**Background**

A builder of packaging lines supplies bottling and food plants under framework tenders. Its customers send out tall, light or unstable pallet loads that must stand still while they are wrapped. It needs an automatic rotary-ring pallet wrapper with a top platen and its own roller conveyor, and will take 120 a year.

**Goals**

- Wrap loads on 800 x 600, 1,200 x 800 and 1,200 x 1,000 mm pallets, 600 to 2,000 mm high with the pallet, up to 1,500 kg.
- Wrap 50 pallets an hour at 35 turns a minute or more. Start, cut and fasten the film unattended.
- Stretch the film by at least 160%. Lap it 100 mm over the load's top and 50 mm down a 144 mm high pallet.
- Press the top with at least 500 N during wrapping.
- Let one person change the reel without tools.

**Constraints**

- Film reels: 500 mm film, core 510 mm long with 76 mm bore, up to 250 mm across and 20 kg.
- Neighbouring conveyors: roller tops at 445 mm, 18 m/min.
- Space, moving parts included: 3.3 m along the line, 3.5 m across, 5.0 m high.
- Mass without load: 2.2 t at most. No section sent to site may be longer than 3.5 m.
- Supply: 400 V three-phase, 50 Hz, and air at 6 bar. The control cabinet and safety fence stand apart.
- Indoors, 5 to 35 °C, with card dust.
- EN 415-6. Raised parts must not fall if power, air or a suspension element fails. A stop must also halt any drive that travels round the load.
- The maker is a steel machine fabricator. The volume carries no casting or press tools, and large mouldings must make do with one-sided tools.

## Design

**1. The circle round the load sets the plan**

A 1,200 x 1,000 load has a half diagonal of 781 mm. The innermost turning part passes at 937 mm, which leaves 156 mm at the corners for a load that leans or sits off centre. Outside, the film carriage sweeps a radius of about 1.38 m. Posts at the corners of that circle let the portal measure only 2,200 x 2,800 mm, with the carriage passing out over the conveyor. The lift chains stand about 30 mm clear of it.

The posts are 120 x 180 x 4 tube, split at 1,500 and 3,700 mm. One-piece posts of 4.05 m would break the shipping limit. The splits also let the conveyor, the moving frames and the finished top frame come in from above.

**2. Two chain loops lift everything**

The lifting frame, ring, carriage, battery box, clamp and platen frame come to about 805 kg with a full reel (estimate), or 7.9 kN.

Four screws would also lift it. At 0.22 m/s and 10 mm lead they turn at 1,300 rpm, while a 25 mm screw 2.2 m long whirls near 630 rpm. A lead of 40 mm would run slowly enough, but four screws still need shafts and bevel boxes to tie them together. Two closed loops of 12B-1 chain do the job from one shaft, and each loop holds a front and a rear corner.

- Drive: 14.7 N m x 40 x 0.945 / 0.0579 m = 9.6 kN, against 7.9 kN.
- Chain: the strand below the drive sprocket carries both corners, 3.95 kN. The standard breaking load is 28.9 kN.
- Cross shaft, 60 x 5 tube with 40 mm journals: 229 N m to the far chain gives 18 MPa of torsion in the journals, and a twist worth 0.3 mm of chain, so the frame stays level. Bending by the chains and the torque arm comes on top; with the notches at keyways and welds, it has to be worked out before release.

The motor has a spring brake. Sprung bolts of 16 mm enter ladder strips on two opposite posts when air or power fails or a slack-chain switch opens. Standing load bends each bolt: 3.95 kN x 12 mm / 402 mm³ = 118 MPa. The windows are 50 mm apart, so a broken chain means a short drop first. That shock must be tested. A 50 mm drop stopped in 5 mm loads a bolt with 3.95 kN x 55 / 5 = 43 kN, or about 1,300 MPa, which bends it. The frame also falls while the bolts spring out, by 49 mm if that takes 0.1 s. The locks must bear on the frame through buffers, whose give has to be worked out for the whole drop, with that time measured.

**3. A rolled ring, driven by a flat belt**

The ring is a C section 130 mm high in 6 mm steel. It hangs on eight wheels under its upper flange, and eight more centre it. A plain rolled band needs no teeth if a flat belt drives it. An idler raises the belt's wrap on the motor pulley from 96 to 124 degrees. The 2.2 kW motor gives 497 N m at 40 rpm. About 310 kg at 1.05 m is 342 kg m², so a start takes about 3 s. A sensor finds home, so belt creep does not add up.

**4. Power rides on the ring**

A slip ring would need conductors over 2 m across, with brushes running at more than 4 m/s in card dust. The carriage needs a counterweight anyway, so two 12 V 42 Ah batteries sit opposite it. Box and saddle weigh about 90 kg, as does the carriage with half a reel (estimates). A full reel leaves 10 kg over, a turning force of 190 N.

At rest, contacts charge at 50 A: 20 s gives 0.28 Ah, against an estimated 0.2 Ah per pallet. A wireless stop receiver drops two contactors in series with the film drive.

**5. Film must keep up with the corners**

Gears of 34 and 96 teeth set the stretch: 96 / 34 = 2.82, or 182%. A load's corner draws film at up to 4.19 rad/s x 0.781 m = 3.27 m/s. The fast roller, 80 mm across at 833 rpm, delivers 3.49 m/s. Its 8.3 N m gives 208 N at the surface. A sprung dancer sets the speed. The pinion is steel and the large gear acetal, bolted to a steel hub that takes the whole key.

The reel hangs from the deck, so nothing has to come off below it. It is pushed up a mandrel until two catches spring out under the core. At speed a full reel pulls 376 N at 287 mm below the spindle's flange, which puts 41 MPa in the 30 mm spindle. The price is that a person raises 20 kg by about half a metre. For the change the controller brings the lift down until the core's foot ends about 1.4 m above the floor, but no lower, as the covers' edge then hangs at 2.05 m. A hand lifter must come with each machine, reach over the floor ties and the cables beside them, and bear the reel; it has still to be chosen.

**6. The platen borrows the lift**

One cylinder for all load heights needs 1.4 m of stroke. Standing on the top frame it would reach above 5 m, and hung below it would need a frame of its own to steady its lower end. A separate hoist needs another motor, brake and chains. Instead, the lifting frame carries the platen frame up on push rods, bolts park it in the ladder strips, and a 500 mm cylinder covers the rest. At 2 bar it pushes 622 N, and the parked frame's arms, bars and hub plates alone weigh about 800 N, so it cannot lift the frame. The frame hangs on two opposite corners, so hub plates tie its arms above and below.

**7. The clamp travels at film height**

A floor-mounted clamp would have to fit in less than 0.4 m between the conveyor and the turning parts, and would work at one height. On the lifting frame it works wherever the wrap ends. A 400 mm slide brings in two jaws, a welder and a backing bar. Each cylinder gives 1,178 N x 62 / 315 = 232 N at mid pad. Pads of 520 mm overreach the film. After the cut about 230 mm of film hangs slack until the next start (estimate).

**8. Rollers for 1,500 kg**

The far conveyor side takes 7.9 kN of the 15 kN. Taken at one point midway over the 2.54 m between legs, the worst case for a short pallet, that is 5.0 kN m, or about 105 MPa in the 185 x 42 x 4 channel. The gearmotor's 66 N m gives 1.7 kN at the rollers, 12% of the load's weight.

**Making 120 a year**

- Frames: sawn tube and laser-cut plate, welded, then powder coated. The lifting frame's closed tubes have vent holes.
- Top beams, conveyor sides and guards: laser-cut and folded.
- Ring: two rolled half bands and eight laser-cut quarter flanges, with staggered joints.
- Journals, pins and the gear hub: turned. Stretch gears: hobbed.
- Covers: thermoformed ABS over one-sided tools, with 3 degrees of draft. Wide holes at one end let them grow.
- Bought: motors, gearboxes, cylinders, chains, bearings, track rollers, conveyor rollers, sensors.

**Assembly and service**

1. Stand the lower posts, fit the floor ties, anchor the feet and lower the conveyor in.
2. Add the middle posts. Lower in the lifting frame, complete with ring, carriage and clamp, then the platen frame.
3. Set the top frame on with its lift drive, then thread and pin the chains. Two bolts at each corner level the frame, and take-up blocks draw in worn chain.
4. Fit the energy chains, cables and covers. Cables to the lift motor and the moving frames climb the rear left post, and the conveyor's run along the floor. One energy chain serves the lifting frame, one the platen and one the clamp. No cable crosses to the ring.
5. In service, the ring belt tightens at its idler and the film belt by sliding its motor.

**Check against the brief**

- Pallet sizes: met for loads that arrive centred and upright. A 1,000 mm wide load has only 12 mm of roller to spare each side and 37 mm to the drawn-back clamp. Missed for one that leans into the clamp's way, until a photocell along the clamp's front holds the frame up. There are only 30 mm of height for it, between the film's upper edge and the clamp's foot, and the lift needs 18 mm to stop from full speed: its holder and the lift's speed on the way down have to be worked out.
- Height: met. The platen reaches down to 475 mm, and 2,000 mm loads pass 300 mm below the raised battery box. Loads under 670 mm miss the clamp's photocell, and a switch on the slide halts the head instead.
- 1,500 kg: met in the conveyor sides, 105 MPa against a yield of 235 MPa. An 800 mm pallet puts about 2.5 kN on each of six rollers, for which their maker's rating is still needed; chain losses to be tested.
- 50 pallets an hour: to be tested. Lift 19 s, end turns 9 s, pallet change 8 s and about 15 s for the rest make 51 s, against 72 s.
- Turns: met, 40 rpm.
- Unattended start, cut and seal: to be tested, first on the smallest pallet.
- Stretch: met by gearing, 182%; film slip to be tested.
- Laps: met over the top of 1,200 mm long loads, where at least 170 mm can be set on the first turns, before the lifting frame leaves the parked platen frame. Missed on an 800 x 600 mm load: the platen is as large and covers its whole top, so the film would fold over the platen. It must shrink to 600 x 400 mm at most to free 100 mm all round. On the pallet, 81 mm, less what the film narrows as it stretches: 81 - 50 = 31 mm may go at the lower edge, to be tested. The lower end sensor trips 15 mm from the end. At 35 mm the lift could stop from full speed, but the lap would be 61 mm, and film stretched by 182% loses more than the 11 mm to spare. So the lift creeps the last 20 mm down to the sensor at 20 mm/s and stops within 2 mm, before the limit switch 11 mm from the end.
- Top force: met, 622 N plus the platen's weight.
- Reel fit and tool-free change: met. The 75 mm mandrel enters the 76 mm bore, the 510 mm core has 532 mm below the deck, and a 250 mm reel clears the rollers' lower plate by 68 mm. One person's lift of the 20 kg reel inside the portal: to be tested with the hand lifter.
- Line height and speed: met, 445 mm and 17.9 m/min.
- Space: met, 2.93 x 3.14 x 4.40 m with the platen cylinder at its highest.
- Mass: to be weighed. The groups add up to about 1,960 kg, against 2,200 kg.
- Longest section: met, about 3.04 m.
- Supply: met, as the converters take 400 V and no cylinder needs more than 6 bar.
- Temperature and dust: the track and conveyor rollers have sealed bearings and the covers can grow, by about 1.5 mm from 20 to 35 °C against 1.75 mm of play in their wide holes; the film rollers and the reel run on 6001-2RS bearings, as card dust would get into open ones. The electrics are to be tested.
- Fall protection: missed until the locks have their buffers, then to be tested.
- Stops and EN 415-6: to be tested.

The model that follows doesn't have the locks' buffers, the photocell along the clamp's front, the smaller platen or the hand lifter yet, and can't be released without them.

design.py (build123d, millimetres) builds the pieces and their assembly, and ends with product, the parts list, where each made piece names the folder of its shop programs. Its other words: bodies: what moves as one, the first standing still; joins: how the copies of a body hold; joints: a tree, each at 0 in the pose drawn; stops: copies that meet at the end of a range; loops: pins that close a linkage; couples: gears, screws, belts and cables; springs: their two ends; cables: drawn only; order: each copy with the way it comes from, and how far; show: about six seconds of the product at work; stands: false if it is held, hung or bolted down; mounted: what a wall, door or bench holds; bends: pressed aside as the other moves; carries: the load of its use; yearly: how many are made in a year; spec: the ratings, loads, sizes and flows of such a product; drives: what moves each axis; tools: tool points with their payload. Part 1 of 6:

FILE: design.py
"""Automatic rotary-ring pallet wrapper with a top platen, on its roller conveyor.

x runs along the conveyor, y across it and z up; the origin lies on the floor under the ring's centre.
"""
import math
from contextlib import contextmanager
from functools import cache

from build123d import *


# ---------------------------------------------------------------- sizes
CLEAR = {3: 3.4, 4: 4.5, 5: 5.5, 6: 6.6, 8: 9, 10: 11, 12: 13.5, 16: 17.5}  # clearance holes, ISO 273 medium
LEAD_IN, VENT_D = 1, 5.5  # a chamfer, and the hole that lets the air out of a tube that is welded shut
SLIP, GLUE_GAP = 0.02, 0.04  # play of a shaft that slips into its bore, and of a seat with retaining compound
HEAVY, PLATE, SHEET = 12, 8, 4  # the three thicknesses that most cut pieces have

# Portal
LENGTH, WIDTH, HEIGHT = 2200, 2800, 4050
POST_X, POST_Y, POST_WALL = 120, 180, 4
POST_CX, POST_CY = (LENGTH - POST_X) / 2, (WIDTH - POST_Y) / 2
POST_IN_X, POST_IN_Y = LENGTH / 2 - POST_X, WIDTH / 2 - POST_Y  # the faces that the guide rollers run on
LOW_SEAM, HIGH_SEAM = 1500, 3700
SPLICE_W, SPLICE_T, SPLICE_IN, SPLICE_OUT = 163, 10, 110, 200
SPLICE_ROWS, SPLICE_SPAN = (45, 165), 80
SPLICE_LOW_ROW, SPLICE_TIP, SPLICE_BEVEL = -65, 5, 15  # the inner plate's screws under the seam; the tip's thickness and angle
FOOT_INWARD, FOOT_OUTWARD = (190, 180), (70, 150)  # the foot plate's edges from the post's centre
FLOOR_ANCHORS = [(-130, 115), (35, 120), (-150, -130)]  # holes for M16 anchors
TIE_W, TIE_H, TIE_WALL, TIE_GAP, TIE_BOLT = 80, 50, 3, 5, 45
TIE_SLEEVE_D, TIE_SLEEVE_WALL = 20, 4
BEAM_H, SIDE_BEAM_W, END_BEAM_W = 200, 148, 120
BEAM_Z = HEIGHT - BEAM_H
STIRRUP_Y, STIRRUP_W, STIRRUP_DROP, STIRRUP_RIM = 455, 240, 105, 16

# Lift drive: two closed loops of chain 12B-1 to ISO 606
LIFT_DOWN, LIFT_UP = 1050, 950
CHAIN_12B = dict(pitch=19.05, roller=12.07, inside=11.68, outside=22.7, plate=16.1)
CHAIN_10B = dict(pitch=15.875, roller=10.16, inside=9.65, outside=19.6, plate=14.7)
LIFT_TEETH, TENSIONER_TEETH = 19, 15
LIFT_R = CHAIN_12B["pitch"] / 2 / math.sin(math.pi / LIFT_TEETH)
CHAIN_X, ANCHOR_Y = 880, 1232  # the loops' planes, and the strands that carry the frame
SHAFT_Y, SHAFT_Z = ANCHOR_Y - LIFT_R, 3985
RETURN_Z, UPPER_IDLER_Z, LOWER_IDLER_Z = 190, 3965, 3882
TENSIONER_LOW_Z, TENSIONER_HIGH_Z = 3895, 4000
IDLER_W, IDLER_BOLT = 28, 16
CHAIN_PLATE_X, CHAIN_PLATE_T = LENGTH / 2 - SIDE_BEAM_W - HEAVY, 20  # inner face of the plates that carry the top idlers
RETURN_T, RETURN_GUARD_T, RETURN_GUARD_W, RETURN_GUARD_H = 25, 2, 156, 170
SHAFT_D, SHAFT_WALL, JOURNAL_D, JOURNAL_SPIGOT = 60, 5, 40, 100
SHAFT_FROM, SHAFT_TO, SHAFT_FLOAT = -545, 780, 6  # the far bearing slides on its seat until its housing is bolted
KEEPER_T, KEEPER_GAP, KEEPER_RIM, KEEPER_BOLTS = 25, 2, 16, [(105, -10), (105, 35)]  # from the shaft's axis
UCFL207 = dict(bore=35, long=161, wide=90, bolts=130, bolt=14, hole=16, flange=15, hub=34, high=44.4, ring=42.9, rim=46)
UCFL204 = dict(bore=20, long=113, wide=60, bolts=90, hole=12, flange=11, hub=25.5, high=33.3, ring=31, rim=28.5)
GEARBOX_X, GEARBOX_W, GEARBOX_OFFSET, LIFT_RATIO = -720, 160, 250, 40
TORQUE_BOLT, TORQUE_BUSH_D, TORQUE_BUSH_COLLAR = (175, 0), 36, 8  # from the shaft's axis
TORQUE_ARM_D, TORQUE_ARM_TIP, TORQUE_ARM_BORE, TORQUE_ARM_BOLTS, TORQUE_PLATE_W = 160, 50, 60, 130, 100
TORQUE_PLATE_X = GEARBOX_X - HEAVY - TORQUE_BUSH_COLLAR  # its face toward the gearbox
MOTOR_D, MOTOR_L, MOTOR_COWL, MOTOR_BOX_Z, MOTOR_BOX_OUT = 196, 400, 165, -130, 150  # IEC 100L with brake and encoder
MOTOR_FLANGE_D = 160

# Fall arrest, at two opposite posts so that the frames hang level on it, and the ends of travel
LOCK_POSTS = {"left": (-1, 1), "right": (1, -1)}
LADDER_Z, LADDER_TOP, LADDER_W, LADDER_T, LADDER_PITCH, LADDER_WINDOW = 625, 3590, 40, 15, 50, (20, 36)
LOCK_BOLT, LOCK_NOSE, LOCK_STROKE, LOCK_PLATE_T, LOCK_GAP = 16, 24, 19, 15, 20  # the bolt goes 14 into the ladder
LOCK_Y = POST_IN_Y - LOCK_GAP - LOCK_PLATE_T
LIFT_LOCK_Z, PLATEN_LOCK_Z, LOCK_LUG_H = 2410, 2640, 60
SLACK_SWITCH, SLACK_SWITCH_Y, SLACK_SCREWS = 40, -70, 24  # from the carrying strand
STOP_T, STOP_H, PLATEN_STOP_Y = 20, 70, 1350
BUFFER_D, BUFFER_H, BUFFER_GIVE = 30, 30, 8  # four buffers bear the frames and the drive's peak force within this give
SWITCH_W, SWITCH_L, SWITCH_SCREWS, SWITCH_SCREW_BACK = 40, 54, 20, 46
SWITCH_GAP = 4  # what is left in front of an overtravel switch at the very end, and between a sensor and its flag
LOW_SWITCH_Y = POST_IN_Y + 50
TRIP_DOWN, TRIP_UP, LIFT_RAISED = 1035, 910, 890  # the end sensors trip 15 and 40 before the ends; from full speed the brake needs 18, so the lift creeps down to the lower one
LIFT_SENSORS_Z, LUG_L, LUG_W, FLAG, FLAG_L = (2215, 2265), 150, 30, 20, 80

# Track roller, used on the posts, in the ring and on its belt
WHEEL_D, WHEEL_W, WHEEL_COLLAR, WHEEL_THREAD, WHEEL_STUD = 60, 30, 15, 16, 28
BAR = 40  # the square bar that takes the rollers' studs
BAR_X = POST_IN_X - WHEEL_D / 2

# Lifting frame, an octagon of tubes under the covers
FRAME_Z, FRAME_H, FRAME_W, FRAME_WALL, FRAME_IN = 2440, 100, 60, 3, 1000
FRAME_TOP, FRAME_MID, FRAME_OUT = FRAME_Z + FRAME_H, FRAME_Z + FRAME_H / 2, FRAME_IN + FRAME_W
OUTRIGGER_X, SIDE_STUB_Y = 620, 600
LIFT_BAR_Y, LIFT_BAR_Z = POST_IN_Y - WHEEL_D / 2, 1960
LOW_STOP_X, LOW_STOP_Z = POST_IN_X + STOP_T, LIFT_BAR_Z - HEAVY - LIFT_DOWN  # where the bars' feet land
LIFT_WHEELS_X, LIFT_WHEELS_Y = (40, 370), (120, 530)  # heights on the bar of the studs along x and along y
ANCHOR_SCREWS, ANCHOR_W, ANCHOR_T, ANCHOR_Z, ANCHOR_BOLT_L = 70, 45, 20, 2495, 220
ANCHOR_LINKS, CHAIN_PIN_D = 6, 5.72  # the pitches between a chain's two pins, over which the take-up block is drawn up
PAD_L, PAD_W, PAD_BOLTS = 150, 60, 110
COLUMN_D, COLUMN_L = 35, 180

# Covers
COVER_TOP, COVER_BOTTOM, COVER_RAISED = 2570, 2195, 2230
COVER_WALL, COVER_DRAFT, COVER_EDGE, COVER_CORNER, COVER_DEPTH, COVER_END_DEPTH = 4, 3, 22, 36, 80, 40
END_COVER_Y, END_COVER_L, END_COVER_FLAT = 1455, 1830, 1460
SIDE_COVER_X, SIDE_COVER_L, SIDE_COVER_FLAT = 1150, 2410, 1760
COVER_FLAT_T, COVER_SCREWS_Z, COVER_HOLE, COVER_WASHER_T = 6, (2310, 2490), 9.5, 1.6  # close holes at one end place a cover; wide ones at the other let it grow with heat

# Ring, a C section that opens inward
RING_R, RING_T, RING_Z, RING_H, RING_IN, FLANGE_T = 1090, 6, 2260, 130, 1000, 6
STATIONS, STATION_R, STATION_T, STATION_SHIFT = 8, FRAME_IN - HEAVY, 10, 25
CARRY_Z = RING_Z + RING_H - FLANGE_T - WHEEL_D / 2
CENTRING_S, STATION_Z = 75, 2288
CENTRING_R = math.sqrt((RING_R - RING_T - WHEEL_D / 2) ** 2 - CENTRING_S ** 2)
STATION_SENSOR, HOME_FLAG_H = (-30, 60), 35  # from the carrying wheel: the ring stays over twice the range from the sensor's nose
HOME_ANGLE = 135  # the station that carries the home sensor
RING_HOME = 132  # the ring's turn at which the carriage rests beside the conveyor, and the pads lie under the charger
RING_CUT = 182  # and that at which the film from a Euro pallet's corner crosses both pairs of arms within their reach
CHARGER_R, CHARGER_STROKE, CHARGER_GAP, CONTACT_ARM_Z = 1145, 25, 18, 2198  # the contacts meet the pads before the stroke ends
TRIM_ANGLE, TRIM_SPAN, TRIM_IN, TRIM_OUT, TRIM_T = 85, 78, 950, 1065, 20
RING_MOTOR, RING_MOTOR_TURN, RING_GEARBOX_L, RING_RATIO = (775, -1290), -152, 150, 2.67
RING_MOTOR_BOLTS, RING_MOTOR_SPIGOT, RING_SHAFT_D = 130, 95, 28
MOTOR_PLATE_T, PULLEY_D, PULLEY_RIM, PULLEY_H, BELT_W, BELT_T = 10, 160, 172, 40, 30, 3
BELT_Z = RING_Z + WHEEL_COLLAR + WHEEL_W / 2
BELT_IDLER, BELT_SLOT = (850, -1150), (-70, 18)  # the slot's ends from the idler
MOTOR_COLUMNS = [(OUTRIGGER_X, -1365), (OUTRIGGER_X, -1170), (780, -1030)]

# Battery box
BOX_IN, BOX_DEPTH, BOX_L, BOX_Z, BOX_H = 945, 235, 784, 1855, 365
CHASSIS_T, CHASSIS_BEND, CHASSIS_L, CHASSIS_FLANGE, CHASSIS_SHELF, CHASSIS_LIP, SHELF_Z = 8, 12, 680, 71, 166, 40, 1880
CHASSIS_BOLT_X, CHASSIS_BOLTS = 972, range(-250, 251, 100)
SADDLE_IN, SADDLE_T, SADDLE_SPAN = 955, 20, 66
BATTERY, BATTERY_X, BATTERY_Y, BATTERY_Z, STRAP_BOLTS = (165, 197, 170), BOX_IN + CHASSIS_SHELF / 2, 98.6, SHELF_Z + 4, 403
SWITCHGEAR_Z, FUSE_Y, CONTACTORS_Y, RECEIVER_Y = 2150, 200, (90, -20), -170  # on the chassis, over the batteries
FUSE_SIZE, CONTACTOR_SIZE, SWITCHGEAR_SCREWS, RECEIVER_SIZE, RECEIVER_SCREWS = (50, 26, 24), (50, 50, 60), 70, (110, 70, 50), 130
STAY_D, STAY_L = 16, BOX_DEPTH - COVER_WALL + 1
BOX_SCREWS = [(y, z) for y in (-290, 290) for z in (1930, 2145)]

# Film carriage; the rollers are laid out in a frame of their own at HEAD, turned by HEAD_TURN
HEAD, HEAD_TURN = (1060, -400), -36
DECK_TOP, DECK_T = RING_Z - COLUMN_L, 10
DECK_Z, SOLE_TOP = DECK_TOP - DECK_T, 1530
HANGER_R, HANGER_ANGLES = 1042, (24, -9, 90 - RING_HOME)  # the last one carries the charging pads, and comes home on the y axis
REEL, REEL_D, REEL_Z, FILM_H, CORE_H, CORE_BORE, CORE_D, SPINDLE_D = (1070, 0), 150, 1538, 500, 510, 76, 92, 30
SPINDLE_FLANGE_D, SPINDLE_BOLTS = 90, 65
MANDREL_D, MANDREL_WALL, MANDREL_TOP, REEL_BUSH_L, BRAKE_DISC_T = 75, 2.5, 2040, 30, 3  # the core's top end is free, so it may be 20 longer
CONE_Z, CONE_NOSE, CONE_L, CONE_SEAT = 1522, 26, 46, 32  # the lengths below the tube, in all, and up to the bearing's shoulder
CATCH_D, CATCH_BOLT, CATCH_IN, CATCH_FACE, CATCH_STROKE = 16, 8, 8, 36, 8  # the body's ends are measured from the reel's axis
GEAR_MODULE, PINION_TEETH, GEAR_TEETH, GEAR_W, GEAR_BACKLASH = 2, 34, 96, 22, 0.15  # 180% stretch
GEAR_HUB_D, GEAR_FLANGE_D, GEAR_FLANGE_T, GEAR_BOLTS = 40, 90, 10, 70
DOWEL_D, DOWEL_L, DOWELS = 4, 20, [(32, 10), (-32, -10)]  # from a roller's axis: they fix the gears' centre distance
FAST = (30, 70)  # the film passes it, wraps the slow roller, comes back to wrap this one, and leaves beside the slow one: over 200 degrees on each
SLOW = (FAST[0], FAST[1] - GEAR_MODULE * (PINION_TEETH + GEAR_TEETH) / 2)
IDLE_ROLLERS = [(-55, 175), (65, -140), (50, -345)]  # after the reel, before the dancer, and the exit
CARRIAGE_TIES, CARRIAGE_TIE_D = [(-58, -60), (55, 185)], 25
STRETCH_D, SLEEVE_WALL, CORE_TUBE_D, CORE_TUBE_WALL, STRETCH_TOP = 80, 4.95, 70, 3, 2052
IDLE_D, IDLE_WALL, PLUG_FLANGE, PLUG_L, PIN_COLLAR, FLOAT = 40, 2, 2, 16, 10, 1  # one bearing of each roller floats on its pin
B6001 = dict(bore=12, outside=28, wide=8, rim=17.1)
HTD_PITCH, HTD_SMALL, HTD_LARGE, HTD_W, HTD_CENTRES, HTD_ANGLE, HTD_PULLEY_H = 5, 20, 72, 15, 128.3, -32, 28
FILM_MOTOR = (FAST[0] + HTD_CENTRES * math.cos(math.radians(HTD_ANGLE)), FAST[1] + HTD_CENTRES * math.sin(math.radians(HTD_ANGLE)))
FILM_MOTOR_D, FILM_MOTOR_L, FILM_MOTOR_BOLTS, FILM_MOTOR_SPIGOT, FILM_SHAFT_D, FILM_SHAFT_L = 105, 270, 85, 70, 14, 30  # flange and shaft of IEC 71 B14
STAND_D, STAND_L, MOTOR_STANDS, MOTOR_SLIDE = 18, 25, [(-78, 0), (36, 58), (20, -74)], (-9, 3)  # the motor slides in to take the belt, and out to tension it
PULLEY_Z = DECK_TOP + UCFL204["high"]
GEAR_Z = PULLEY_Z + HTD_PULLEY_H
ROLLER_KEY_Z = PULLEY_Z + (HTD_PULLEY_H + GEAR_W) / 2
DANCER, DANCER_ARM, DANCER_REST, DANCER_SWING, DANCER_ARM_T, DANCER_PLAY = (-25, -300), 100, 110, 45, 6, 1
CAM_Z, CAM_T, CAM_TAIL, SPRING_POST, SPRING_POST_H, SENSOR_BLOCK = 2088, 10, 50, (178, -208), 20, (-75, -300)
PIVOT_D, BUSH_D, BUSH_FLANGE, BUSH_FLANGE_T = 20, 23, 30, 1
HOOD_FROM, HOOD_TO, HOOD_START, HOOD_L, HOOD_H, HOOD_T, HOOD_FOOT = -165, 140, -76, 274, 110, 2, 22
HOOD_SCREWS = [(a, b) for a in (HOOD_START + 60, HOOD_START + HOOD_L - 30) for b in (HOOD_FROM - 14, HOOD_TO + 14)]
CONTROL_BOX, CONTROL_SIZE, CONTROL_FLOOR, DC_DRIVE = (1040, 290), (120, 140, 90), 4, (1055, 125)
ISOLATOR_SIZE, ISOLATOR_SCREWS = (70, 70, 56), 90  # under the control box, within reach from the reel
MOTOR_GLAND, ANTENNA, RADIO_SOCKET = (125, 185), (16, 20), (38, -16)  # on the deck, the lid and the board
BOARD_L, BOARD_W, BOARD_T, BOARD_HOLES, BOARD_BOSS = 90, 70, 1.6, (80, 60), 8

# Clamp, cut and seal
CLAMP_STROKE, GUIDE_Y, GUIDE_L, GUIDE_W, GUIDE_H, GUIDE_RODS, GUIDE_ROD_D, GUIDE_SCREWS = 400, 745, 130, 144, 60, 86, 25, (124, 90)
GUIDE_Z = FRAME_TOP + HEAVY + GUIDE_H / 2
YOKE_Y, YOKE_SCREWS, CLAMP_GAP, CLAMP_W, CLAMP_NECK = 728, (40, 30), 146, 180, 90
CLAMP_BACK = YOKE_Y - HEAVY
CLAMP_FRONT = CLAMP_BACK - CLAMP_GAP
CLAMP_BAR, CLAMP_PAD, CLAMP_PAD_Z, LOAD_EYE_Z = 2, (90, 120, 25), 125, 45  # the slide's regulator
JAW_Z, JAW_L, JAW_T, JAW_W, JAW_LEVER, JAW_SWING, JAW_PAIRS = 2105, 595, 10, 24, 62, 90, (37, 109)  # pairs: from the front plate
JAW_HUB_D, JAW_HUB_L, JAW_SEAT_D, JAW_SEAT_L = 35, 34, 16, 7
JAW_SHIFT, JAW_PLAY = JAW_T / 2 + BUSH_FLANGE_T, 0.5
JAW_BAR_W, JAW_BAR_T, JAW_BAR_L, JAW_PAD_T, JAW_PAD_L, WIRE_HOLDERS, SEAL_W = 20, 8, 560, 4, 520, 540, 4  # pads and wire overreach the film at both edges
HOT_WIRE_D, HEATER_FEED, HEATER_BOW = 0.5, 70, 220  # from the jaws' shaft: the lead's end on the welder, and the bow that its swing takes up
RAM_BORE, RAM_D, RAM_EYE, RAM_PIN_D, RAM_PINS, RAM_STROKE, RAM_SPARE = 50, 57, 26, 16, 340, 125, 0.5  # the stroke ends half a degree past the film's plane
RAM_SLEEVE_D, RAM_SLEEVE_WALL = 22, 2.5
RAM_Z = JAW_Z + JAW_LEVER + RAM_PINS

# Top platen and its frame
PLATEN_FRAME_DOWN = 900
CROSS_Z, CROSS_W, CROSS_H, CROSS_WALL, CROSS_ARM_WALL, CROSS_START = 2785, 40, 60, 3, 5, 100
KNEE_X, KNEE_Y, KNEE_W, KNEE_H, BRACE_L, BRACE_T = 790, 1290, 80, 220, 340, 6
KNEE_WALL, LINK_W, LINK_H, STEM_D = 3, 30, 40, 45
CROSS_ANGLE = math.degrees(math.atan2(KNEE_Y, KNEE_X))
TROLLEY_Y, TROLLEY_Z, TROLLEY_H, TROLLEY_WHEELS = WIDTH / 2 + WHEEL_D / 2, 2605, 355, (35, 320)
TIE_ROD_D, TIE_ROD_Z, PUSH_ROD_D, HUB_W, HUB_T = 16, 2875, 20, 300, 15
HUB_TOP = CROSS_Z + CROSS_H / 2 + HUB_T
HUB_WINDOW, HUB_SLOT = 110, 30  # in the lower plate
PRESS_STROKE, PRESS_OUT, PRESS_E, PRESS_BODY, PRESS_SCREWS, PRESS_COLLAR, PRESS_NECK = 500, 130, 75, 621, 56.5, 45, 37  # cylinder 63 x 500 to ISO 15552
PLATEN_L, PLATEN_W, PLATEN_Z, PLATEN_RIM, PLATEN_PAD_T, PLATEN_GUIDE_Y, PLATEN_GUIDE_L = 800, 600, 2210, 40, 20, 75, 1000
PRESS_BAR = 2  # the platen's regulator: the push stays under the frame's own weight, so the parked frame never lifts
SPREADER_D = 240

# Energy chains and electrics
FRONT_TRACK = dict(wide=78, high=36, bend=60, pitch=45, fixed=1970, moving=480)  # strands' lengths above the bend
REAR_TRACK = dict(wide=70, high=44, bend=170, pitch=60, fixed=1010, moving=1320)
CLAMP_TRACK, CLAMP_TRACK_Y = dict(wide=70, high=22, bend=60, pitch=30, fixed=210, moving=232, foot=88), 1020
REAR_TRACK_SPLIT, REAR_TRACK_STEP = 280, 60
TRACK_TAB, TRACK_SCREWS = 50, 40
FRONT_TRACK_X, FRONT_TRACK_Z, TRACK_PAD_T = -1063, 2000, 6
FRONT_TRACK_Y = -WIDTH / 2 - PLATE - FRONT_TRACK["high"] / 2
FRONT_BRACKET_Y = FRONT_TRACK_Y - 2 * FRONT_TRACK["bend"] - FRONT_TRACK["high"] / 2
TRACK_ARM_Z, TRACK_ARM_BOLTS = 2850, 26
REAR_TRACK_Y, REAR_TRACK_Z = 1525, 790
REAR_TRACK_X = -LENGTH / 2 + REAR_TRACK_STEP + REAR_TRACK["high"] / 2
TRAY_X, TRAY_Y, TRAY_W, TRAY_H, TRAY_L, TRAY_SCREWS = -1052, WIDTH / 2 + PLATE, 60, 50, 1710, (75, 700, 1325)
INLET_Z, INLET_SIZE, INLET_SCREWS, EARTH_Z = 230, (120, 200, 80), 230, 400
JUNCTION_X, JUNCTION_SIZE, JUNCTION_SCREWS = -330, (300, 100, 180), 330
VALVES_X, VALVES_SIZE, VALVES_SCREWS = 330, (200, 70, 80), 230

# Conveyor
ROLLERS, ROLLER_D, ROLLER_FACE, ROLLER_TOP, ROLLER_TEETH, AXLE_D = 23, 76, 1024, 445, 16, 20
ROLLER_PITCH = 8 * CHAIN_10B["pitch"]
ROLLER_Z = ROLLER_TOP - ROLLER_D / 2
ROLLER_XS = [(k - (ROLLERS - 1) / 2) * ROLLER_PITCH for k in range(ROLLERS)]
CHAIN_ROWS = (-531, -555)
CONVEYOR_L, SIDE_Z, SIDE_H, SIDE_W, NEAR_SIDE_Y, FAR_SIDE_Y = 2910, 258, 185, 42, -575, 520
GUARD_T, GUARD_W, GUARD_Z, GUARD_TOP = 3, 105, 260, 461
GUARD_Y = NEAR_SIDE_Y - SIDE_W - GUARD_T
GUARD_PADS, GUARD_SCREW_Z, GUARD_SCREW_PITCH = (-1000, -115, 545, 1040), 290, 65
LEG_X, LEG_W, LEG_D, LEG_Z, LEG_TOP, BEARER_W, BEARER_H, BEARER_BOLTS = 1272, 120, 60, 110, 440, 100, 60, 50
LEG_WALL, BEARER_WALL = 3, 5
NEAR_LEG_Y, FAR_LEG_Y = GUARD_Y - 3 - LEG_D / 2, FAR_SIDE_Y + SIDE_W + 3 + LEG_D / 2
ROLL_MOTOR_D, ROLL_MOTOR_L, ROLL_MOTOR_Y, ROLL_MOTOR_BOLTS, ROLL_SHAFT_D = 140, 420, -490, 100, 25
EYE_Z = 585

# The load
PALLET_L, PALLET_W, PALLET_H, LAYERS, LAYER_H, TIER_T, BOTTLE_D = 1200, 800, 144, 4, 357, 5, 88


# ---------------------------------------------------------------- features that many pieces share
X, Y, Z = Vector(1, 0, 0), Vector(0, 1, 0), Vector(0, 0, 1)
SIDES = (-1, 1)
CORNERS = [(sx, sy) for sy in SIDES for sx in SIDES]
STANDING = (Align.CENTER, Align.CENTER, Align.MIN)


def at(x=0, y=0, z=0, up=Z, along=None):
    """The place whose z points up and whose x points along."""
    along = along or (Y if abs(up.X) > 0.9 else X - up * up.X)
    return Plane((x, y, z), x_dir=along, z_dir=up).location


def laid(x, y, z, u, v, thick):
    """The place of a flat piece whose outline is drawn along u and v, and which fills thick from the point."""
    up = u.cross(v)
    return at(*(Vector(x, y, z) + (thick if up.dot(thick) < 0 else Vector())), up, u)


def polar(r, angle, about=(0, 0)):
    return (about[0] + r * math.cos(math.radians(angle)), about[1] + r * math.sin(math.radians(angle)))


def grid(dx, dy):
    return [(sx * dx / 2, sy * dy / 2) for sx, sy in CORNERS]


def bolt_circle(d, about=(0, 0)):
    return [polar(d / 2, 45 + 90 * k, about) for k in range(4)]


def outline(points, r=0, mode=Mode.ADD):
    """Adds a polygon to the sketch; its corners are rounded by r, or by a point's third number."""
    face = Face(Wire.make_polygon([p[:2] for p in points]))
    for x, y, *own in points:
        if radius := own[0] if own else r:
            face = face.fillet_2d(radius, [face.vertices().sort_by_distance((x, y, 0))[0]])
    add(face, mode=mode)


def panel(x0, y0, x1, y1, r=0, mode=Mode.ADD):
    outline([(x0, y0), (x1, y0), (x1, y1), (x0, y1)], r, mode)


def folded(points, t, r=None):
    """Adds the section of a sheet that is folded at right angles; points follow its middle, and the inside radius is r or t."""
    line, r = [Vector(p) for p in points], r or t
    left = [Z.cross((b - a).normalized()) for a, b in zip(line, line[1:])]
    sides = {1: [], -1: []}
    for k, p in enumerate(line):
        near = left[max(k - 1, 0):k + 1]
        turn = near[0].cross(near[-1]).Z
        for side, row in sides.items():
            q = p + sum(near, Vector()) * (side * t / 2)
            row.append((q.X, q.Y, 0 if len(near) == 1 else r if turn * side > 0 else r + t))
    outline(sides[1] + sides[-1][::-1])


def hollow_section(w, h, wall):
    """Adds the section of a cold-formed tube to EN 10219."""
    RectangleRounded(w, h, 2 * wall)
    RectangleRounded(w - 2 * wall, h - 2 * wall, wall, mode=Mode.SUBTRACT)


def holes(d, points, axis=Z, depth=500):
    """Holes along an axis that reach depth to either side of each point."""
    with Locations(*[at(*p, up=axis) for p in points]):
        Cylinder(d / 2, 2 * depth, mode=Mode.SUBTRACT)


def tapped_end(d, z, way, depth, pitch, y=0):
    """A blind thread in the end at z: the tap drill goes three pitches deeper, and ends in its point."""
    core, floor = (d - pitch) / 2, depth + 3 * pitch
    revolve(Pos(0, y) * half_section([(0, z), (d / 2, z), (d / 2, z + way * depth), (core, z + way * depth), (core, z + way * floor),
            (0, z + way * (floor + 0.6 * core))]), Axis((0, y, 0), Z), mode=Mode.SUBTRACT)


def half_section(points):
    """A face through (radius, z) points, to revolve about z."""
    return Face(Wire.make_polygon([(r, 0, z) for r, z in points]))


def rod(d, z0, z1, x=0, y=0, mode=Mode.ADD):
    with Locations((x, y, min(z0, z1))):
        Cylinder(d / 2, abs(z1 - z0), align=STANDING, mode=mode)


def block(x0, x1, y0, y1, z0, z1, mode=Mode.ADD):
    with Locations(((x0 + x1) / 2, (y0 + y1) / 2, (z0 + z1) / 2)):
        Box(abs(x1 - x0), abs(y1 - y0), abs(z1 - z0), mode=mode)


def hexagon(flats, z0, z1, mode=Mode.ADD):
    extrude(Face(Wire.make_polygon([(*polar(flats / math.sqrt(3), 60 * k), z0) for k in range(6)])), z1 - z0, dir=Z, mode=mode)


def guide_rod(length):
    """Bright bar that runs in the flanged bushes, with a lead-in at each end."""
    with BuildPart() as bar:
        rod(PIVOT_D, 0, length)
        chamfer(bar.edges().filter_by(GeomType.CIRCLE), LEAD_IN)
    return bar.part


def round_tube(d, wall, length):
    with BuildPart() as tube:
        rod(d, 0, length)
        holes(d - 2 * wall, [(0, 0)], depth=length)
    return tube.part


KEYS = {14: (5, 5, 3), 20: (6, 6, 3.5), 25: (8, 7, 4), 28: (8, 7, 4), 40: (12, 8, 5)}  # DIN 6885 by shaft: width, height, depth in the shaft


def keyed_bore(d):
    """A bore with a keyway toward +x, to DIN 6885."""
    wide, high, deep = KEYS[d]
    holes(d, [(0, 0)])
    block(0, d / 2 + high - deep + 0.3, -wide / 2, wide / 2, -500, 500, Mode.SUBTRACT)


def key_seat(d, z, length, mode=Mode.SUBTRACT):
    """A round-ended seat in a shaft toward +x, centred on z; added, it is the key that a motor's shaft comes with."""
    wide, high, deep = KEYS[d]
    with BuildSketch(mode=Mode.PRIVATE) as seat:
        SlotOverall(length, wide)
    extrude(at(d / 2 - deep, 0, z, X, Z) * seat.sketch, high, mode=mode)


def wrap(wheels, out=0):
    """A belt's way round wheels (x, y, radius), anticlockwise; a negative radius presses from outside.
    Gives each wheel's centre, radius, the angle at which the belt meets it and the angle that it wraps."""
    leaves = [math.atan2(b[1] - a[1], b[0] - a[0]) - math.acos((a[2] - b[2]) / math.dist(a[:2], b[:2])) for a, b in zip(wheels, wheels[1:] + wheels[:1])]
    turns = [(leaves[k] - leaves[k - 1]) % math.tau - math.tau * (w[2] < 0) for k, w in enumerate(wheels)]
    return [(w[:2], w[2] + out, math.degrees(leaves[k - 1]), math.degrees(turns[k])) for k, w in enumerate(wheels)]


def belt_face(wheels, inner, outer):
    """The strip between two lines that run beside a belt's pitch line."""
    loops = []
    for out in (outer, inner):
        arcs = [[polar(r, start + turn * f, centre) for f in (0, 0.5, 1)] for centre, r, start, turn in wrap(wheels, out)]
        loops.append(Wire([e for a, b in zip(arcs, arcs[1:] + arcs[:1]) for e in (Edge.make_three_point_arc(*a), Edge.make_line(a[2], b[0]))]))
    return Face(loops[0], loops[1:])


def belt_steps(wheels, teeth, pitch):
    """Where a chain's rollers or a belt's teeth lie, as (x, y, outward angle), and the angle of one of them on each wheel."""
    arcs = wrap(wheels)
    spans = [(polar(a[1], a[2] + a[3], a[0]), polar(b[1], b[2], b[0])) for a, b in zip(arcs, arcs[1:] + arcs[:1])]
    round_wheels, straight = sum(abs(a[3]) / 360 * n for a, n in zip(arcs, teeth)), sum(math.dist(*s) for s in spans)
    count = round(round_wheels + straight / pitch)
    step, ahead, steps, phases = straight / (count - round_wheels), 0, [], []
    for (centre, r, start, turn), n, (a, b) in zip(arcs, teeth, spans):
        tooth = math.copysign(360 / n, turn)
        phases.append(start + ahead * tooth + 180 * (r < 0))
        while ahead < turn / tooth:
            steps.append((*polar(r, start + ahead * tooth, centre), start + ahead * tooth))
            ahead += 1
        ahead -= turn / tooth
        run = math.dist(a, b) / step
        while ahead < run:
            steps.append((a[0] + (b[0] - a[0]) * ahead / run, a[1] + (b[1] - a[1]) * ahead / run, start + turn))
            ahead += 1
        ahead -= run
    return steps[:count], phases


def pitch_radius(chain, teeth):
    return chain["pitch"] / 2 / math.sin(math.pi / teeth)


def sprocket_teeth(chain, teeth, z=0):
    """Adds a toothed rim centred on z, with a gap toward +x."""
    r, seat = pitch_radius(chain, teeth), 0.505 * chain["roller"]
    tip, land = r + 0.3 * chain["roller"], 180 / teeth * 0.86
    gap = [Vector(polar(tip, -land)), Vector(polar(seat, 245, (r, 0))), Vector(r - seat, 0), Vector(polar(seat, 115, (r, 0))), Vector(polar(tip, land)),
            Vector(polar(tip, 360 / teeth - land))]
    edges = []
    for k in range(teeth):
        a, b, c, d, e, f = [p.rotate(Axis.Z, 360 * k / teeth) + Z * z for p in gap]
        edges += [Edge.make_line(a, b), Edge.make_three_point_arc(b, c, d), Edge.make_line(d, e), Edge.make_line(e, f)]
    extrude(Face(Wire(edges)), 0.46 * chain["inside"], both=True)


def roller_chain(chain, wheels, teeth, pinned=()):
    """A closed chain, its width centred on z = 0, and open at the pinned rollers; the link plates of each side are one strip and the rollers prisms"""
    strip = belt_face(wheels, -chain["plate"] / 2, chain["plate"] / 2)
    strip = Face(strip.outer_wire(), [*strip.inner_wires(), *[Pos(p) * Wire.make_circle(CHAIN_PIN_D / 2 + SLIP) for p in pinned]])
    plates = [extrude(Pos(0, 0, side * chain["inside"] / 2) * strip, (chain["outside"] - chain["inside"]) / 2, dir=Z * side) for side in SIDES]
    with BuildPart() as roller:
        hexagon(chain["roller"] * math.sqrt(3) / 2, -chain["inside"] / 2, chain["inside"] / 2)
    with BuildPart() as bush:
        add(roller.part)
        holes(CHAIN_PIN_D + 2 * SLIP, [(0, 0)])
    return Compound([*plates, *[Location((x, y), angle) * (bush if any(math.dist((x, y), p) < 1 for p in pinned) else roller).part
            for x, y, angle in belt_steps(wheels, teeth, chain["pitch"])[0]]])


# ---------------------------------------------------------------- the list of pieces
PIECES = {}
S235, S355, DC01, C45, FREE_CUTTING = "mild steel S235", "structural steel S355", "steel DC01", "steel C45", "free-cutting steel 11SMnPb30"
ALUMINIUM, ACETAL = "aluminium 6061-T6", "acetal (POM)"
LIGHT_GREY, DARK_GREY, OLIVE, GREEN_GREY, BLACK = "#c6c9cd paint", "#464e48 paint", "#45483a paint", "#66756a paint", "#1b1c1e paint"
TIE_GREY, LEG_GREEN, CREAM, ZINC = "#77797c paint", "#586853 paint", "#e6e8d2 paint", "zinc steel"
BLUE, BLUE_PAINT = "#232a7c plastic", "#232a7c paint"


def made(name, material, finish, **more):
    PIECES[name] = {"folder": name.lower().replace(" ", "_"), "material": material, "finish": finish, **more}
    return lambda make: make


def bought(name, sold_as, material, finish, grams, **more):
    PIECES[name] = {"bought": sold_as, "material": material, "finish": finish, "grams": grams, **more}
    return lambda make: make


def thread(d, pitch, start, end, male=False):
    return {"male": male, "d": d, "pitch": pitch, "from": list(start), "to": list(end)}


# ---------------------------------------------------------------- standard parts
HEX_HEADS = {3: (5.5, 2), 6: (10, 4), 8: (13, 5.3), 10: (16, 6.4), 12: (18, 7.5), 14: (21, 8.8), 16: (24, 10)}  # across flats, height
NUT_HEIGHTS = {3: 2.4, 8: 6.8, 10: 8.4, 12: 10.8, 16: 14.8}
CAP_HEADS = {3: (5.5, 2.5), 4: (7, 3), 5: (8.5, 4), 6: (10, 5), 8: (13, 6), 10: (16, 8), 16: (24, 14)}  # diameter, key
BUTTON_HEADS = {5: (9.5, 2.75, 3), 6: (10.5, 3.3, 4), 8: (14, 4.4, 5), 10: (17.5, 5.5, 6)}  # diameter, height, key
SUNK_HEAD = 2.24  # diameters across a countersunk head
PLAIN_WASHERS = {8: (8.4, 16, 1.6), 12: (13, 24, 2.5)}  # bore, outside, thickness
END_WASHERS, END_WASHER_T = {8: (8.4, 32), 10: (10.5, 40)}, 4  # bore, outside


def make_hex_bolt(d, length):
    with BuildPart() as bolt:
        hexagon(HEX_HEADS[d][0], 0, HEX_HEADS[d][1])
        rod(d, -length, 0)
    return bolt.part


def make_cap_screw(d, length):
    head, key = CAP_HEADS[d]
    with BuildPart() as screw:
        rod(head, 0, d)
        rod(d, -length, 0)
        hexagon(key, 0.45 * d, d, Mode.SUBTRACT)
    return screw.part


def make_button_screw(d, length):
    head, high, key = BUTTON_HEADS[d]
    with BuildPart() as screw:
        revolve(half_section([(0, -length), (d / 2, -length), (d / 2, 0), (head / 2, 0), (head / 2, 0.3 * high), (0.22 * head, high), (0, high)]), Axis.Z)
        hexagon(key, 0.4 * high, high, Mode.SUBTRACT)
    return screw.part


def sunk_head(d, bore):
    """The half section of a 90 degree cone from z = 0 down to a bore."""
    return half_section([(0, 0), (SUNK_HEAD * d / 2, 0), (bore / 2, (bore - SUNK_HEAD * d) / 2), (0, (bore - SUNK_HEAD * d) / 2)])


def make_sunk_screw(d, length):
    with BuildPart() as screw:
        revolve(sunk_head(d, d), Axis.Z)
        rod(d, -length, 0)
        hexagon(BUTTON_HEADS[d][2], -0.44 * d, 0, Mode.SUBTRACT)
    return screw.part


def make_set_screw(d, length):
    with BuildPart() as screw:
        rod(d, -length, 0)
        hexagon(d / 2, -0.4 * d, 0, Mode.SUBTRACT)
    return screw.part


def make_nut(d):
    with BuildPart() as nut:
        hexagon(HEX_HEADS[d][0], 0, NUT_HEIGHTS[d])
        holes(d, [(0, 0)])
    return nut.part


def make_lock_nut(d):
    with BuildPart() as nut:
        add(make_nut(d))
        rod(1.5 * d, NUT_HEIGHTS[d], NUT_HEIGHTS[d] + 0.3 * d)  # the nylon ring's collar
        holes(d, [(0, 0)])
    return nut.part


def make_plain_washer(d):
    bore, outside, thick = PLAIN_WASHERS[d]
    return round_tube(outside, (outside - bore) / 2, thick)


def end_washer(d):
    bore, outside = END_WASHERS[d]
    with BuildPart() as washer:
        rod(outside, 0, END_WASHER_T)
        holes(bore, [(0, 0)])
    return washer.part


@bought("Washer 8", "shaft end washer 8.4 x 32 x 4, hardened", "steel", ZINC, 23)
def make_washer_8():
    return end_washer(8)


@bought("Washer 10", "shaft end washer 10.5 x 40 x 4, hardened", "steel", ZINC, 37)
def make_washer_10():
    return end_washer(10)


@bought("Cover washer", "large or penny washer ISO7093 M6, 18 x 1.6, painted", "mild steel", BLUE_PAINT, 2.8)
def make_cover_washer():
    return round_tube(18, 5.8, COVER_WASHER_T)


def parallel_key(shaft, length):
    with BuildPart() as key:
        with BuildSketch():
            SlotOverall(length, KEYS[shaft][0])
        extrude(amount=KEYS[shaft][1])
    return key.part


SPROCKET_KEY, GEARBOX_KEY, ROLLER_KEY = 80, 110, 45


@bought("Sprocket key", "parallel key DIN6885 A 12 x 8 x 80", C45, "steel", 58)
def make_sprocket_key():
    return parallel_key(JOURNAL_D, SPROCKET_KEY)


@bought("Gearbox key", "parallel key DIN6885 A 12 x 8 x 110", C45, "steel", 81)
def make_gearbox_key():
    return parallel_key(JOURNAL_D, GEARBOX_KEY)


@bought("Roller key", "parallel key DIN6885 A 6 x 6 x 45", C45, "steel", 12)
def make_roller_key():
    return parallel_key(UCFL204["bore"], ROLLER_KEY)


TRACK_ROLLER = "stud-type track roller 60 x 30, polyurethane tyre on sealed ball bearings, eccentric sleeve with a hexagon 24, set by a spanner by 2 either way, stud M16"


@bought("Track roller stud", TRACK_ROLLER, "steel", "steel", 190, threads=[thread(WHEEL_THREAD, 2, (0, 0, 0), (0, 0, -WHEEL_STUD), True)])
def make_track_roller_stud():
    top = WHEEL_COLLAR + WHEEL_W
    with BuildPart() as stud:
        revolve(half_section([(0, -WHEEL_STUD), (WHEEL_THREAD / 2, -WHEEL_STUD), (WHEEL_THREAD / 2, 0), (9.97, 0), (9.97, top + 0.05),
                (13, top + 0.05), (13, top + 4), (0, top + 4)]), Axis.Z)
        hexagon(24, 0, WHEEL_COLLAR - 0.05)  # a spanner reaches it from the side, also inside the ring
        hexagon(8, top - 4, top + 4, Mode.SUBTRACT)
    return stud.part


@bought("Track roller tyre", TRACK_ROLLER, "polyurethane on steel", "#c8552b plastic", 260)
def make_track_roller_tyre():
    with BuildPart() as tyre:
        rod(WHEEL_D, WHEEL_COLLAR, WHEEL_COLLAR + WHEEL_W)
        chamfer(tyre.edges().filter_by(GeomType.CIRCLE), 1.5)
        holes(20, [(0, 0)])
    return tyre.part


def flanged_housing(unit):
    with BuildPart() as housing:
        with BuildSketch():
            Circle(unit["wide"] / 2)
            with GridLocations(unit["bolts"], 0, 2, 1):
                Circle((unit["long"] - unit["bolts"]) / 2)
            outline([(-unit["bolts"] / 2 - 6, -0.15 * unit["wide"]), (0, -0.52 * unit["wide"], unit["wide"] / 2), (unit["bolts"] / 2 + 6, -0.15 * unit["wide"]),
                    (unit["bolts"] / 2 + 6, 0.15 * unit["wide"]), (0, 0.52 * unit["wide"], unit["wide"] / 2), (-unit["bolts"] / 2 - 6, 0.15 * unit["wide"])])
        extrude(amount=unit["flange"])
        rod(unit["wide"] - 2, 0, unit["hub"])
        holes(unit["hole"], [(s * unit["bolts"] / 2, 0) for s in SIDES])
        holes(unit["rim"] + 0.06, [(0, 0)])
        rod(unit["rim"] + 8.06, 7.95, unit["hub"] - 5.95, mode=Mode.SUBTRACT)  # race
    return housing.part


def insert_screw_z(unit):
    return (unit["hub"] + unit["high"]) / 2


def insert_thread(unit):
    return [thread(6, 1, (0, unit["rim"] / 2, insert_screw_z(unit)), (0, unit["bore"] / 2, insert_screw_z(unit)))]


def flanged_insert(unit):
    with BuildPart() as insert:
        rod(unit["rim"], unit["high"] - unit["ring"], unit["high"])
        rod(unit["rim"] + 8, 8, unit["hub"] - 6)  # the balls' room
        holes(unit["bore"], [(0, 0)])
        holes(6, [(0, unit["rim"] / 2, insert_screw_z(unit))], Y, 8)
    return insert.part


@bought("Shaft bearing housing", "oval flanged bearing unit UCFL207, shaft 35", "cast iron", GREEN_GREY, 1030)
def make_shaft_bearing_housing():
    return flanged_housing(UCFL207)


@bought("Shaft bearing insert", "oval flanged bearing unit UCFL207, shaft 35", "bearing steel 100Cr6", "bright steel", 220, threads=insert_thread(UCFL207))
def make_shaft_bearing_insert():
    return flanged_insert(UCFL207)


ROLLER_BEARING = "oval flanged bearing unit UCFL204, shaft 20, with two dowel holes 4"


@bought("Roller bearing housing", ROLLER_BEARING, "cast iron", GREEN_GREY, 390)
def make_roller_bearing_housing():
    with BuildPart() as housing:
        add(flanged_housing(UCFL204))
        holes(DOWEL_D, DOWELS)
    return housing.part


@bought("Roller bearing insert", ROLLER_BEARING, "bearing steel 100Cr6", "bright steel", 70, threads=insert_thread(UCFL204))
def make_roller_bearing_insert():
    return flanged_insert(UCFL204)


@bought("Bearing inner ring", "BEARING 6001-2RS", "bearing steel 100Cr6", "bright steel", 7)
def make_bearing_inner_ring():
    with BuildPart() as ring:
        rod(B6001["rim"], 0, B6001["wide"])
        holes(B6001["bore"], [(0, 0)])
    return ring.part


@bought("Bearing outer ring", "BEARING 6001-2RS", "bearing steel 100Cr6", "bright steel", 15)
def make_bearing_outer_ring():
    with BuildPart() as ring:
        rod(B6001["outside"], 0, B6001["wide"])
        holes(B6001["rim"] + 0.1, [(0, 0)])
    return ring.part


@bought("Flanged bush", "flanged polymer plain bearing 20 x 23 x 9", "acetal (POM)", "#3a3a3a plastic", 2)
def make_flanged_bush():
    with BuildPart() as bush:
        rod(BUSH_D + 0.04, -PLATE, 0)
        rod(BUSH_FLANGE, 0, BUSH_FLANGE_T - 0.03)
        holes(PIVOT_D + 0.08, [(0, 0)])
    return bush.part


SENSOR_NUT = 4


def sensor_barrel(reach):
    """With its lock nut, which stands reach behind the sensing face."""
    with BuildPart() as sensor:
        rod(12, -50, 0)
        chamfer(sensor.edges().filter_by(GeomType.CIRCLE), 0.6)
        hexagon(17, -reach - SENSOR_NUT, -reach)
        rod(9, -62, -50)  # M12 plug
    return sensor.part


HOME_REACH, DANCER_REACH, LIFT_REACH, HEIGHT_EYE_REACH, PALLET_EYE_REACH, LOAD_EYE_REACH = 27, 24, 34, 36, 31, 10
BARREL_THREAD = [thread(12, 1, (0, 0, 0), (0, 0, -50), True)]


@bought("Home sensor", "inductive proximity switch M12, 24 V, 8 mm range", "brass", "nickel", 30, threads=BARREL_THREAD)
def make_home_sensor():
    return sensor_barrel(HOME_REACH)


@bought("Dancer sensor", "analogue inductive sensor M12, 24 V, 6 mm range, 0 to 10 V", "brass", "nickel", 30, threads=BARREL_THREAD)
def make_dancer_sensor():
    return sensor_barrel(DANCER_REACH)


@bought("Height photocell", "diffuse laser photocell M12, 24 V, 1.5 m range", "brass", "nickel", 30, threads=BARREL_THREAD)
def make_height_photocell():
    return sensor_barrel(HEIGHT_EYE_REACH)


@bought("Lift sensor", "inductive proximity switch M12, 24 V, 8 mm range, NC", "brass", "nickel", 30, threads=BARREL_THREAD)
def make_lift_sensor():
    return sensor_barrel(LIFT_REACH)


@bought("Buffer", "stop buffer 30 x 30, polyurethane 90 Shore A, stud M8 x 10", "rubber", "#c8552b plastic", 40, threads=[thread(8, 1.25, (0, 0, 0), (0, 0, -10), True)])
def make_buffer():
    with BuildPart() as buffer:
        rod(BUFFER_D, 0, BUFFER_H)
        chamfer(buffer.edges().group_by(Axis.Z)[-1], 2)
        rod(8, -10, 0)
    return buffer.part


@bought("Eye bolt", "eye bolt DIN580 M8, 140 kg, steel C15E, zinc-plated", "forged steel C15E", ZINC, 47, threads=[thread(8, 1.25, (0, 0, 0), (0, 0, -13), True)])
def make_eye_bolt():
    with BuildPart() as bolt:
        revolve(half_section([(0, -13), (4, -13), (4, 0), (10, 0), (10, 2.7), (2.2, 6), (0, 6)]), Axis.Z)
        with Locations(at(z=18, up=Y)):
            Torus(14, 4)
    return bolt.part


@bought("Floor anchor", "through bolt M16 x 140 for concrete, with nut and washer", "steel", ZINC, 110, threads=[thread(16, 2, (0, 0, HEAVY), (0, 0, 0), True)])
def make_floor_anchor():
    with BuildPart() as anchor:
        rod(16, 0, HEAVY + 28)
        chamfer(anchor.edges().group_by(Axis.Z)[-1], LEAD_IN)
        rod(30, HEAVY, HEAVY + 3)
        hexagon(HEX_HEADS[16][0], HEAVY + 3, HEAVY + 3 + NUT_HEIGHTS[16])
    return anchor.part


# ---------------------------------------------------------------- portal
@made("Foot plate", S235, LIGHT_GREY)
def make_foot_plate():
    """Drawn about the post's centre, x and y pointing out of the portal."""
    with BuildPart() as plate:
        with BuildSketch():
            panel(-FOOT_INWARD[0], -FOOT_INWARD[1], *FOOT_OUTWARD, 8)
        extrude(amount=HEAVY)
        holes(18, FLOOR_ANCHORS)
        holes(10, [(-POST_X / 2 - TIE_BOLT, 0), (0, -POST_Y / 2 - TIE_BOLT)])
        holes(20, [(0, 0)])  # drain
    return plate.part


def post(z0, z1):
    """A length of post between two heights; +x is its outer face."""
    with BuildPart() as tube:
        with BuildSketch():
            hollow_section(POST_X, POST_Y, POST_WALL)
        extrude(amount=z1 - z0)
        if z0 >= LOW_SEAM:
            holes(CLEAR[10], [(POST_X / 2, s * SPLICE_SPAN / 2, z) for s in SIDES for z in SPLICE_ROWS], X, 10)
            holes(CLEAR[10], [(-POST_X / 2, s * SPLICE_SPAN / 2, SPLICE_ROWS[0]) for s in SIDES], X, 10)
        if z1 <= HIGH_SEAM:
            holes(CLEAR[10], [(-POST_X / 2, s * SPLICE_SPAN / 2, z1 - z0 + SPLICE_LOW_ROW) for s in SIDES], X, 10)
    return tube.part


@made("Lower post", S235, LIGHT_GREY)
def make_lower_post():
    return post(HEAVY, LOW_SEAM)


@made("Middle post", S235, LIGHT_GREY)
def make_middle_post():
    return post(LOW_SEAM, HIGH_SEAM)


@made("Top post", S235, LIGHT_GREY)
def make_top_post():
    return post(HIGH_SEAM, HEIGHT - SHEET)


@made("Post cap", S235, LIGHT_GREY)
def make_post_cap():
    with BuildPart() as cap:
        with BuildSketch():
            RectangleRounded(POST_X, POST_Y, 2 * POST_WALL)
        extrude(amount=SHEET)
        holes(22, [(0, 0)])  # vent
    return cap.part


def splice(reach, rows):
    """y = 0 is the seam, and the top face meets the post's wall; the tapered and bevelled end leads the next post on."""
    half, bevel = SPLICE_W / 2, (SPLICE_T - SPLICE_TIP) / math.tan(math.radians(SPLICE_BEVEL))
    with BuildPart() as plate:
        with BuildSketch():
            outline([(-half, -SPLICE_IN), (half, -SPLICE_IN), (half, reach - 30), (half - 10, reach), (10 - half, reach), (-half, reach - 30)], 5)
        extrude(amount=SPLICE_T)
        with BuildSketch(Plane.YZ):
            outline([(reach, SPLICE_TIP), (reach, SPLICE_T), (reach - bevel, SPLICE_T)])
        extrude(amount=half, both=True, mode=Mode.SUBTRACT)
        holes(10, [(s * SPLICE_SPAN / 2, y) for s in SIDES for y in rows])
    return plate.part


@made("Splice plate", S235, LIGHT_GREY)
def make_splice_plate():
    """Welded into the top of a post, on its outer wall."""
    return splice(SPLICE_OUT, SPLICE_ROWS)


@made("Fish plate", S235, ZINC)
def make_fish_plate():
    """On the inner wall. It hangs on slack screws while the next post comes down, so neither the tube's tolerance nor paint can bind it"""
    return splice(SPLICE_IN, (SPLICE_LOW_ROW, SPLICE_ROWS[0]))


def floor_tie(reach):
    with BuildPart() as tie:
        with BuildSketch():
            hollow_section(TIE_W, TIE_H, TIE_WALL)
        extrude(amount=reach - TIE_GAP, both=True)
        for side, d in zip(SIDES, (CLEAR[10], TIE_SLEEVE_D + 0.5)):
            holes(d, [(0, side * TIE_H / 2, s * (reach - TIE_BOLT)) for s in SIDES], Y, 10)
    return tie.part


@made("Tie sleeve", S235, ZINC)
def make_tie_sleeve():
    """Carries a tie's bolt through to its lower wall."""
    return round_tube(TIE_SLEEVE_D, TIE_SLEEVE_WALL, TIE_H - TIE_WALL)

@made("End tie", S235, TIE_GREY)
def make_end_tie():
    return floor_tie(POST_IN_X)


@made("Side tie", S235, TIE_GREY)
def make_side_tie():
    return floor_tie(POST_IN_Y)


def top_beam(flange, reach, notches=()):
    """A channel that opens toward +x; y is up, and its back and underside lie on 0."""
    with BuildPart() as beam:
        with BuildSketch():
            folded([(flange, SHEET / 2), (SHEET / 2, SHEET / 2), (SHEET / 2, BEAM_H - SHEET / 2), (flange, BEAM_H - SHEET / 2)], SHEET)
        extrude(amount=reach, both=True)
        for z in notches:
            block(30, flange, 0, SHEET, z - 25, z + 25, Mode.SUBTRACT)  # the chain's way
    return beam.part


@made("Side beam", S235, LIGHT_GREY)
def make_side_beam():
    return top_beam(SIDE_BEAM_W, POST_IN_Y)


@made("Front beam", S235, LIGHT_GREY)
def make_front_beam():
    return top_beam(END_BEAM_W, POST_IN_X, (-CHAIN_X, CHAIN_X))


@made("Rear beam", S235, LIGHT_GREY)
def make_rear_beam():
    return top_beam(END_BEAM_W, POST_IN_X)


def chain_plate(length):
    """Adds the outline of a plate that stands between the flanges of an end beam and of the side beam; x = 0 is the portal's end face."""
    panel(-length, SHEET, -SHEET - 10, BEAM_H - SHEET - 1, 3)


@made("Front chain plate", S235, LIGHT_GREY)
def make_front_chain_plate():
    with BuildPart() as plate:
        with BuildSketch():
            chain_plate(330)
        extrude(amount=CHAIN_PLATE_T)
        holes(IDLER_BOLT, [(ANCHOR_Y + LIFT_R - WIDTH / 2, UPPER_IDLER_Z - BEAM_Z), (ANCHOR_Y - LIFT_R - WIDTH / 2, LOWER_IDLER_Z - BEAM_Z)])
    return plate.part


@made("Rear chain plate", S235, LIGHT_GREY)
def make_rear_chain_plate():
    with BuildPart() as plate:
        with BuildSketch():
            chain_plate(420)
        extrude(amount=CHAIN_PLATE_T)
        holes(IDLER_BOLT, [(SHAFT_Y + y - WIDTH / 2, SHAFT_Z + z - BEAM_Z) for y, z in ((-2 * LIFT_R, LOWER_IDLER_Z - SHAFT_Z), *KEEPER_BOLTS)])
        holes(UCFL207["bolt"], [(SHAFT_Y + s * UCFL207["bolts"] / 2 - WIDTH / 2, SHAFT_Z - BEAM_Z) for s in SIDES])
    return plate.part


@made("Stirrup", S235, LIGHT_GREY)
def make_stirrup():
    """Takes a fork of the lift truck under the beam, and a chain tensioner in its slot."""
    half = STIRRUP_W / 2
    with BuildPart() as stirrup:
        with BuildSketch():
            panel(-half, -STIRRUP_DROP, half, BEAM_H, 8)
            panel(STIRRUP_RIM - half, STIRRUP_RIM - STIRRUP_DROP, half - STIRRUP_RIM, 0, 6, Mode.SUBTRACT)
            with Locations((0, (TENSIONER_LOW_Z + TENSIONER_HIGH_Z) / 2 - BEAM_Z)):
                SlotCenterToCenter(TENSIONER_HIGH_Z - TENSIONER_LOW_Z + 16, CLEAR[IDLER_BOLT], 90, mode=Mode.SUBTRACT)
        extrude(amount=HEAVY)
    return stirrup.part


@made("Torque plate", S235, LIGHT_GREY)
def make_torque_plate():
    """Drawn about the cross shaft's axis: stands between the rear beam's flanges, and holds the end of the torque arm."""
    back, low, high = WIDTH / 2 - SHEET - 10 - SHAFT_Y, BEAM_Z + SHEET - SHAFT_Z, HEIGHT - SHEET - SHAFT_Z
    with BuildPart() as plate:
        with BuildSketch():
            panel(back - TORQUE_PLATE_W, low, back, high)
        extrude(amount=HEAVY)
        holes(TORQUE_BUSH_D + 0.5, [TORQUE_BOLT])  # the bolt swells the bush into it
    return plate.part


@made("Torque arm", S235, ZINC)
def make_torque_arm():
    """Drawn about the cross shaft's axis. It points away from the motor, so that its bush pushes up and takes the gearmotor's weight off the shaft"""
    with BuildPart() as arm:
        with BuildSketch():
            add(Face(belt_face([(0, 0, TORQUE_ARM_D / 2), (*TORQUE_BOLT, TORQUE_ARM_TIP / 2)], -1, 0).outer_wire()))
            Circle(TORQUE_ARM_BORE / 2, mode=Mode.SUBTRACT)
        extrude(amount=HEAVY, dir=Z)
        holes(CLEAR[10], bolt_circle(TORQUE_ARM_BOLTS))
        holes(12, [TORQUE_BOLT])
    return arm.part


@bought("Torque bush", "half of a torque arm bush 36, bonded on a steel sleeve for M12", "polyurethane on steel", "black rubber", 55)
def make_torque_bush():
    """Two of them let the gearbox follow its shaft; z = 0 is the plate's face."""
    with BuildPart() as bush:
        rod(TORQUE_BUSH_D, -HEAVY / 2, 0)
        rod(TORQUE_BUSH_D + 10, 0, TORQUE_BUSH_COLLAR)
        holes(12.4, [(0, 0)])
    return bush.part


@made("Chain keeper", S235, LIGHT_GREY)
def make_chain_keeper():
    """Drawn about the cross shaft's axis: it lies so close round the chain that no roller can climb a tooth"""
    inside = LIFT_R + CHAIN_12B["plate"] / 2 + KEEPER_GAP
    (y, low), (_, high) = KEEPER_BOLTS
    with BuildPart() as keeper:
        with BuildSketch():
            Circle(inside + KEEPER_RIM)
            panel(0, low - 20, y + 20, high + 20, 10)
            Circle(inside, mode=Mode.SUBTRACT)
            outline([(0, 2 * y), (-2 * y, 2 * y), (-2 * y, -2 * y), (2 * y, -2 * y), (2 * y, low - 20), (inside + 4, low - 20), (inside, 0), (0, 0)], mode=Mode.SUBTRACT)
        extrude(amount=KEEPER_T)
        holes(CLEAR[IDLER_BOLT], KEEPER_BOLTS)
    return keeper.part


@made("Return plate", S235, LIGHT_GREY)
def make_return_plate():
    """Drawn about the carrying strand: the front idler takes the outer hole, the rear one the inner."""
    with BuildPart() as plate:
        with BuildSketch():
            panel(-LIFT_R - 35, -50, LIFT_R + 75, 50, 10)
        extrude(amount=RETURN_T)
        holes(IDLER_BOLT, [(s * LIFT_R, 0) for s in SIDES])
    return plate.part


@made("Return guard", DC01, BLACK)
def make_return_guard():
    t, half = RETURN_GUARD_T, RETURN_GUARD_W / 2
    with BuildPart() as guard:
        with BuildSketch():
            folded([(-half, 70), (-half, -t / 2), (half, -t / 2), (half, 70)], t)
        extrude(amount=RETURN_GUARD_H / 2, both=True)
        holes(CLEAR[IDLER_BOLT], [(0, 0, 0)], Y, 10)
    return guard.part


def spacer(d, bore, length):
    with BuildPart() as sleeve:
        rod(d, 0, length)
        holes(bore, [(0, 0)])
        chamfer(sleeve.edges().filter_by(GeomType.CIRCLE).filter_by(lambda e: e.radius > bore / 2 + 0.1), 0.5)
    return sleeve.part


@made("Idler spacer", FREE_CUTTING, ZINC)
def make_idler_spacer():
    return spacer(34, 16.5, CHAIN_PLATE_X - CHAIN_X - IDLER_W / 2)


@made("Return spacer", FREE_CUTTING, ZINC)
def make_return_spacer():
    return spacer(34, 16.5, POST_IN_X - RETURN_T - CHAIN_X - IDLER_W / 2)
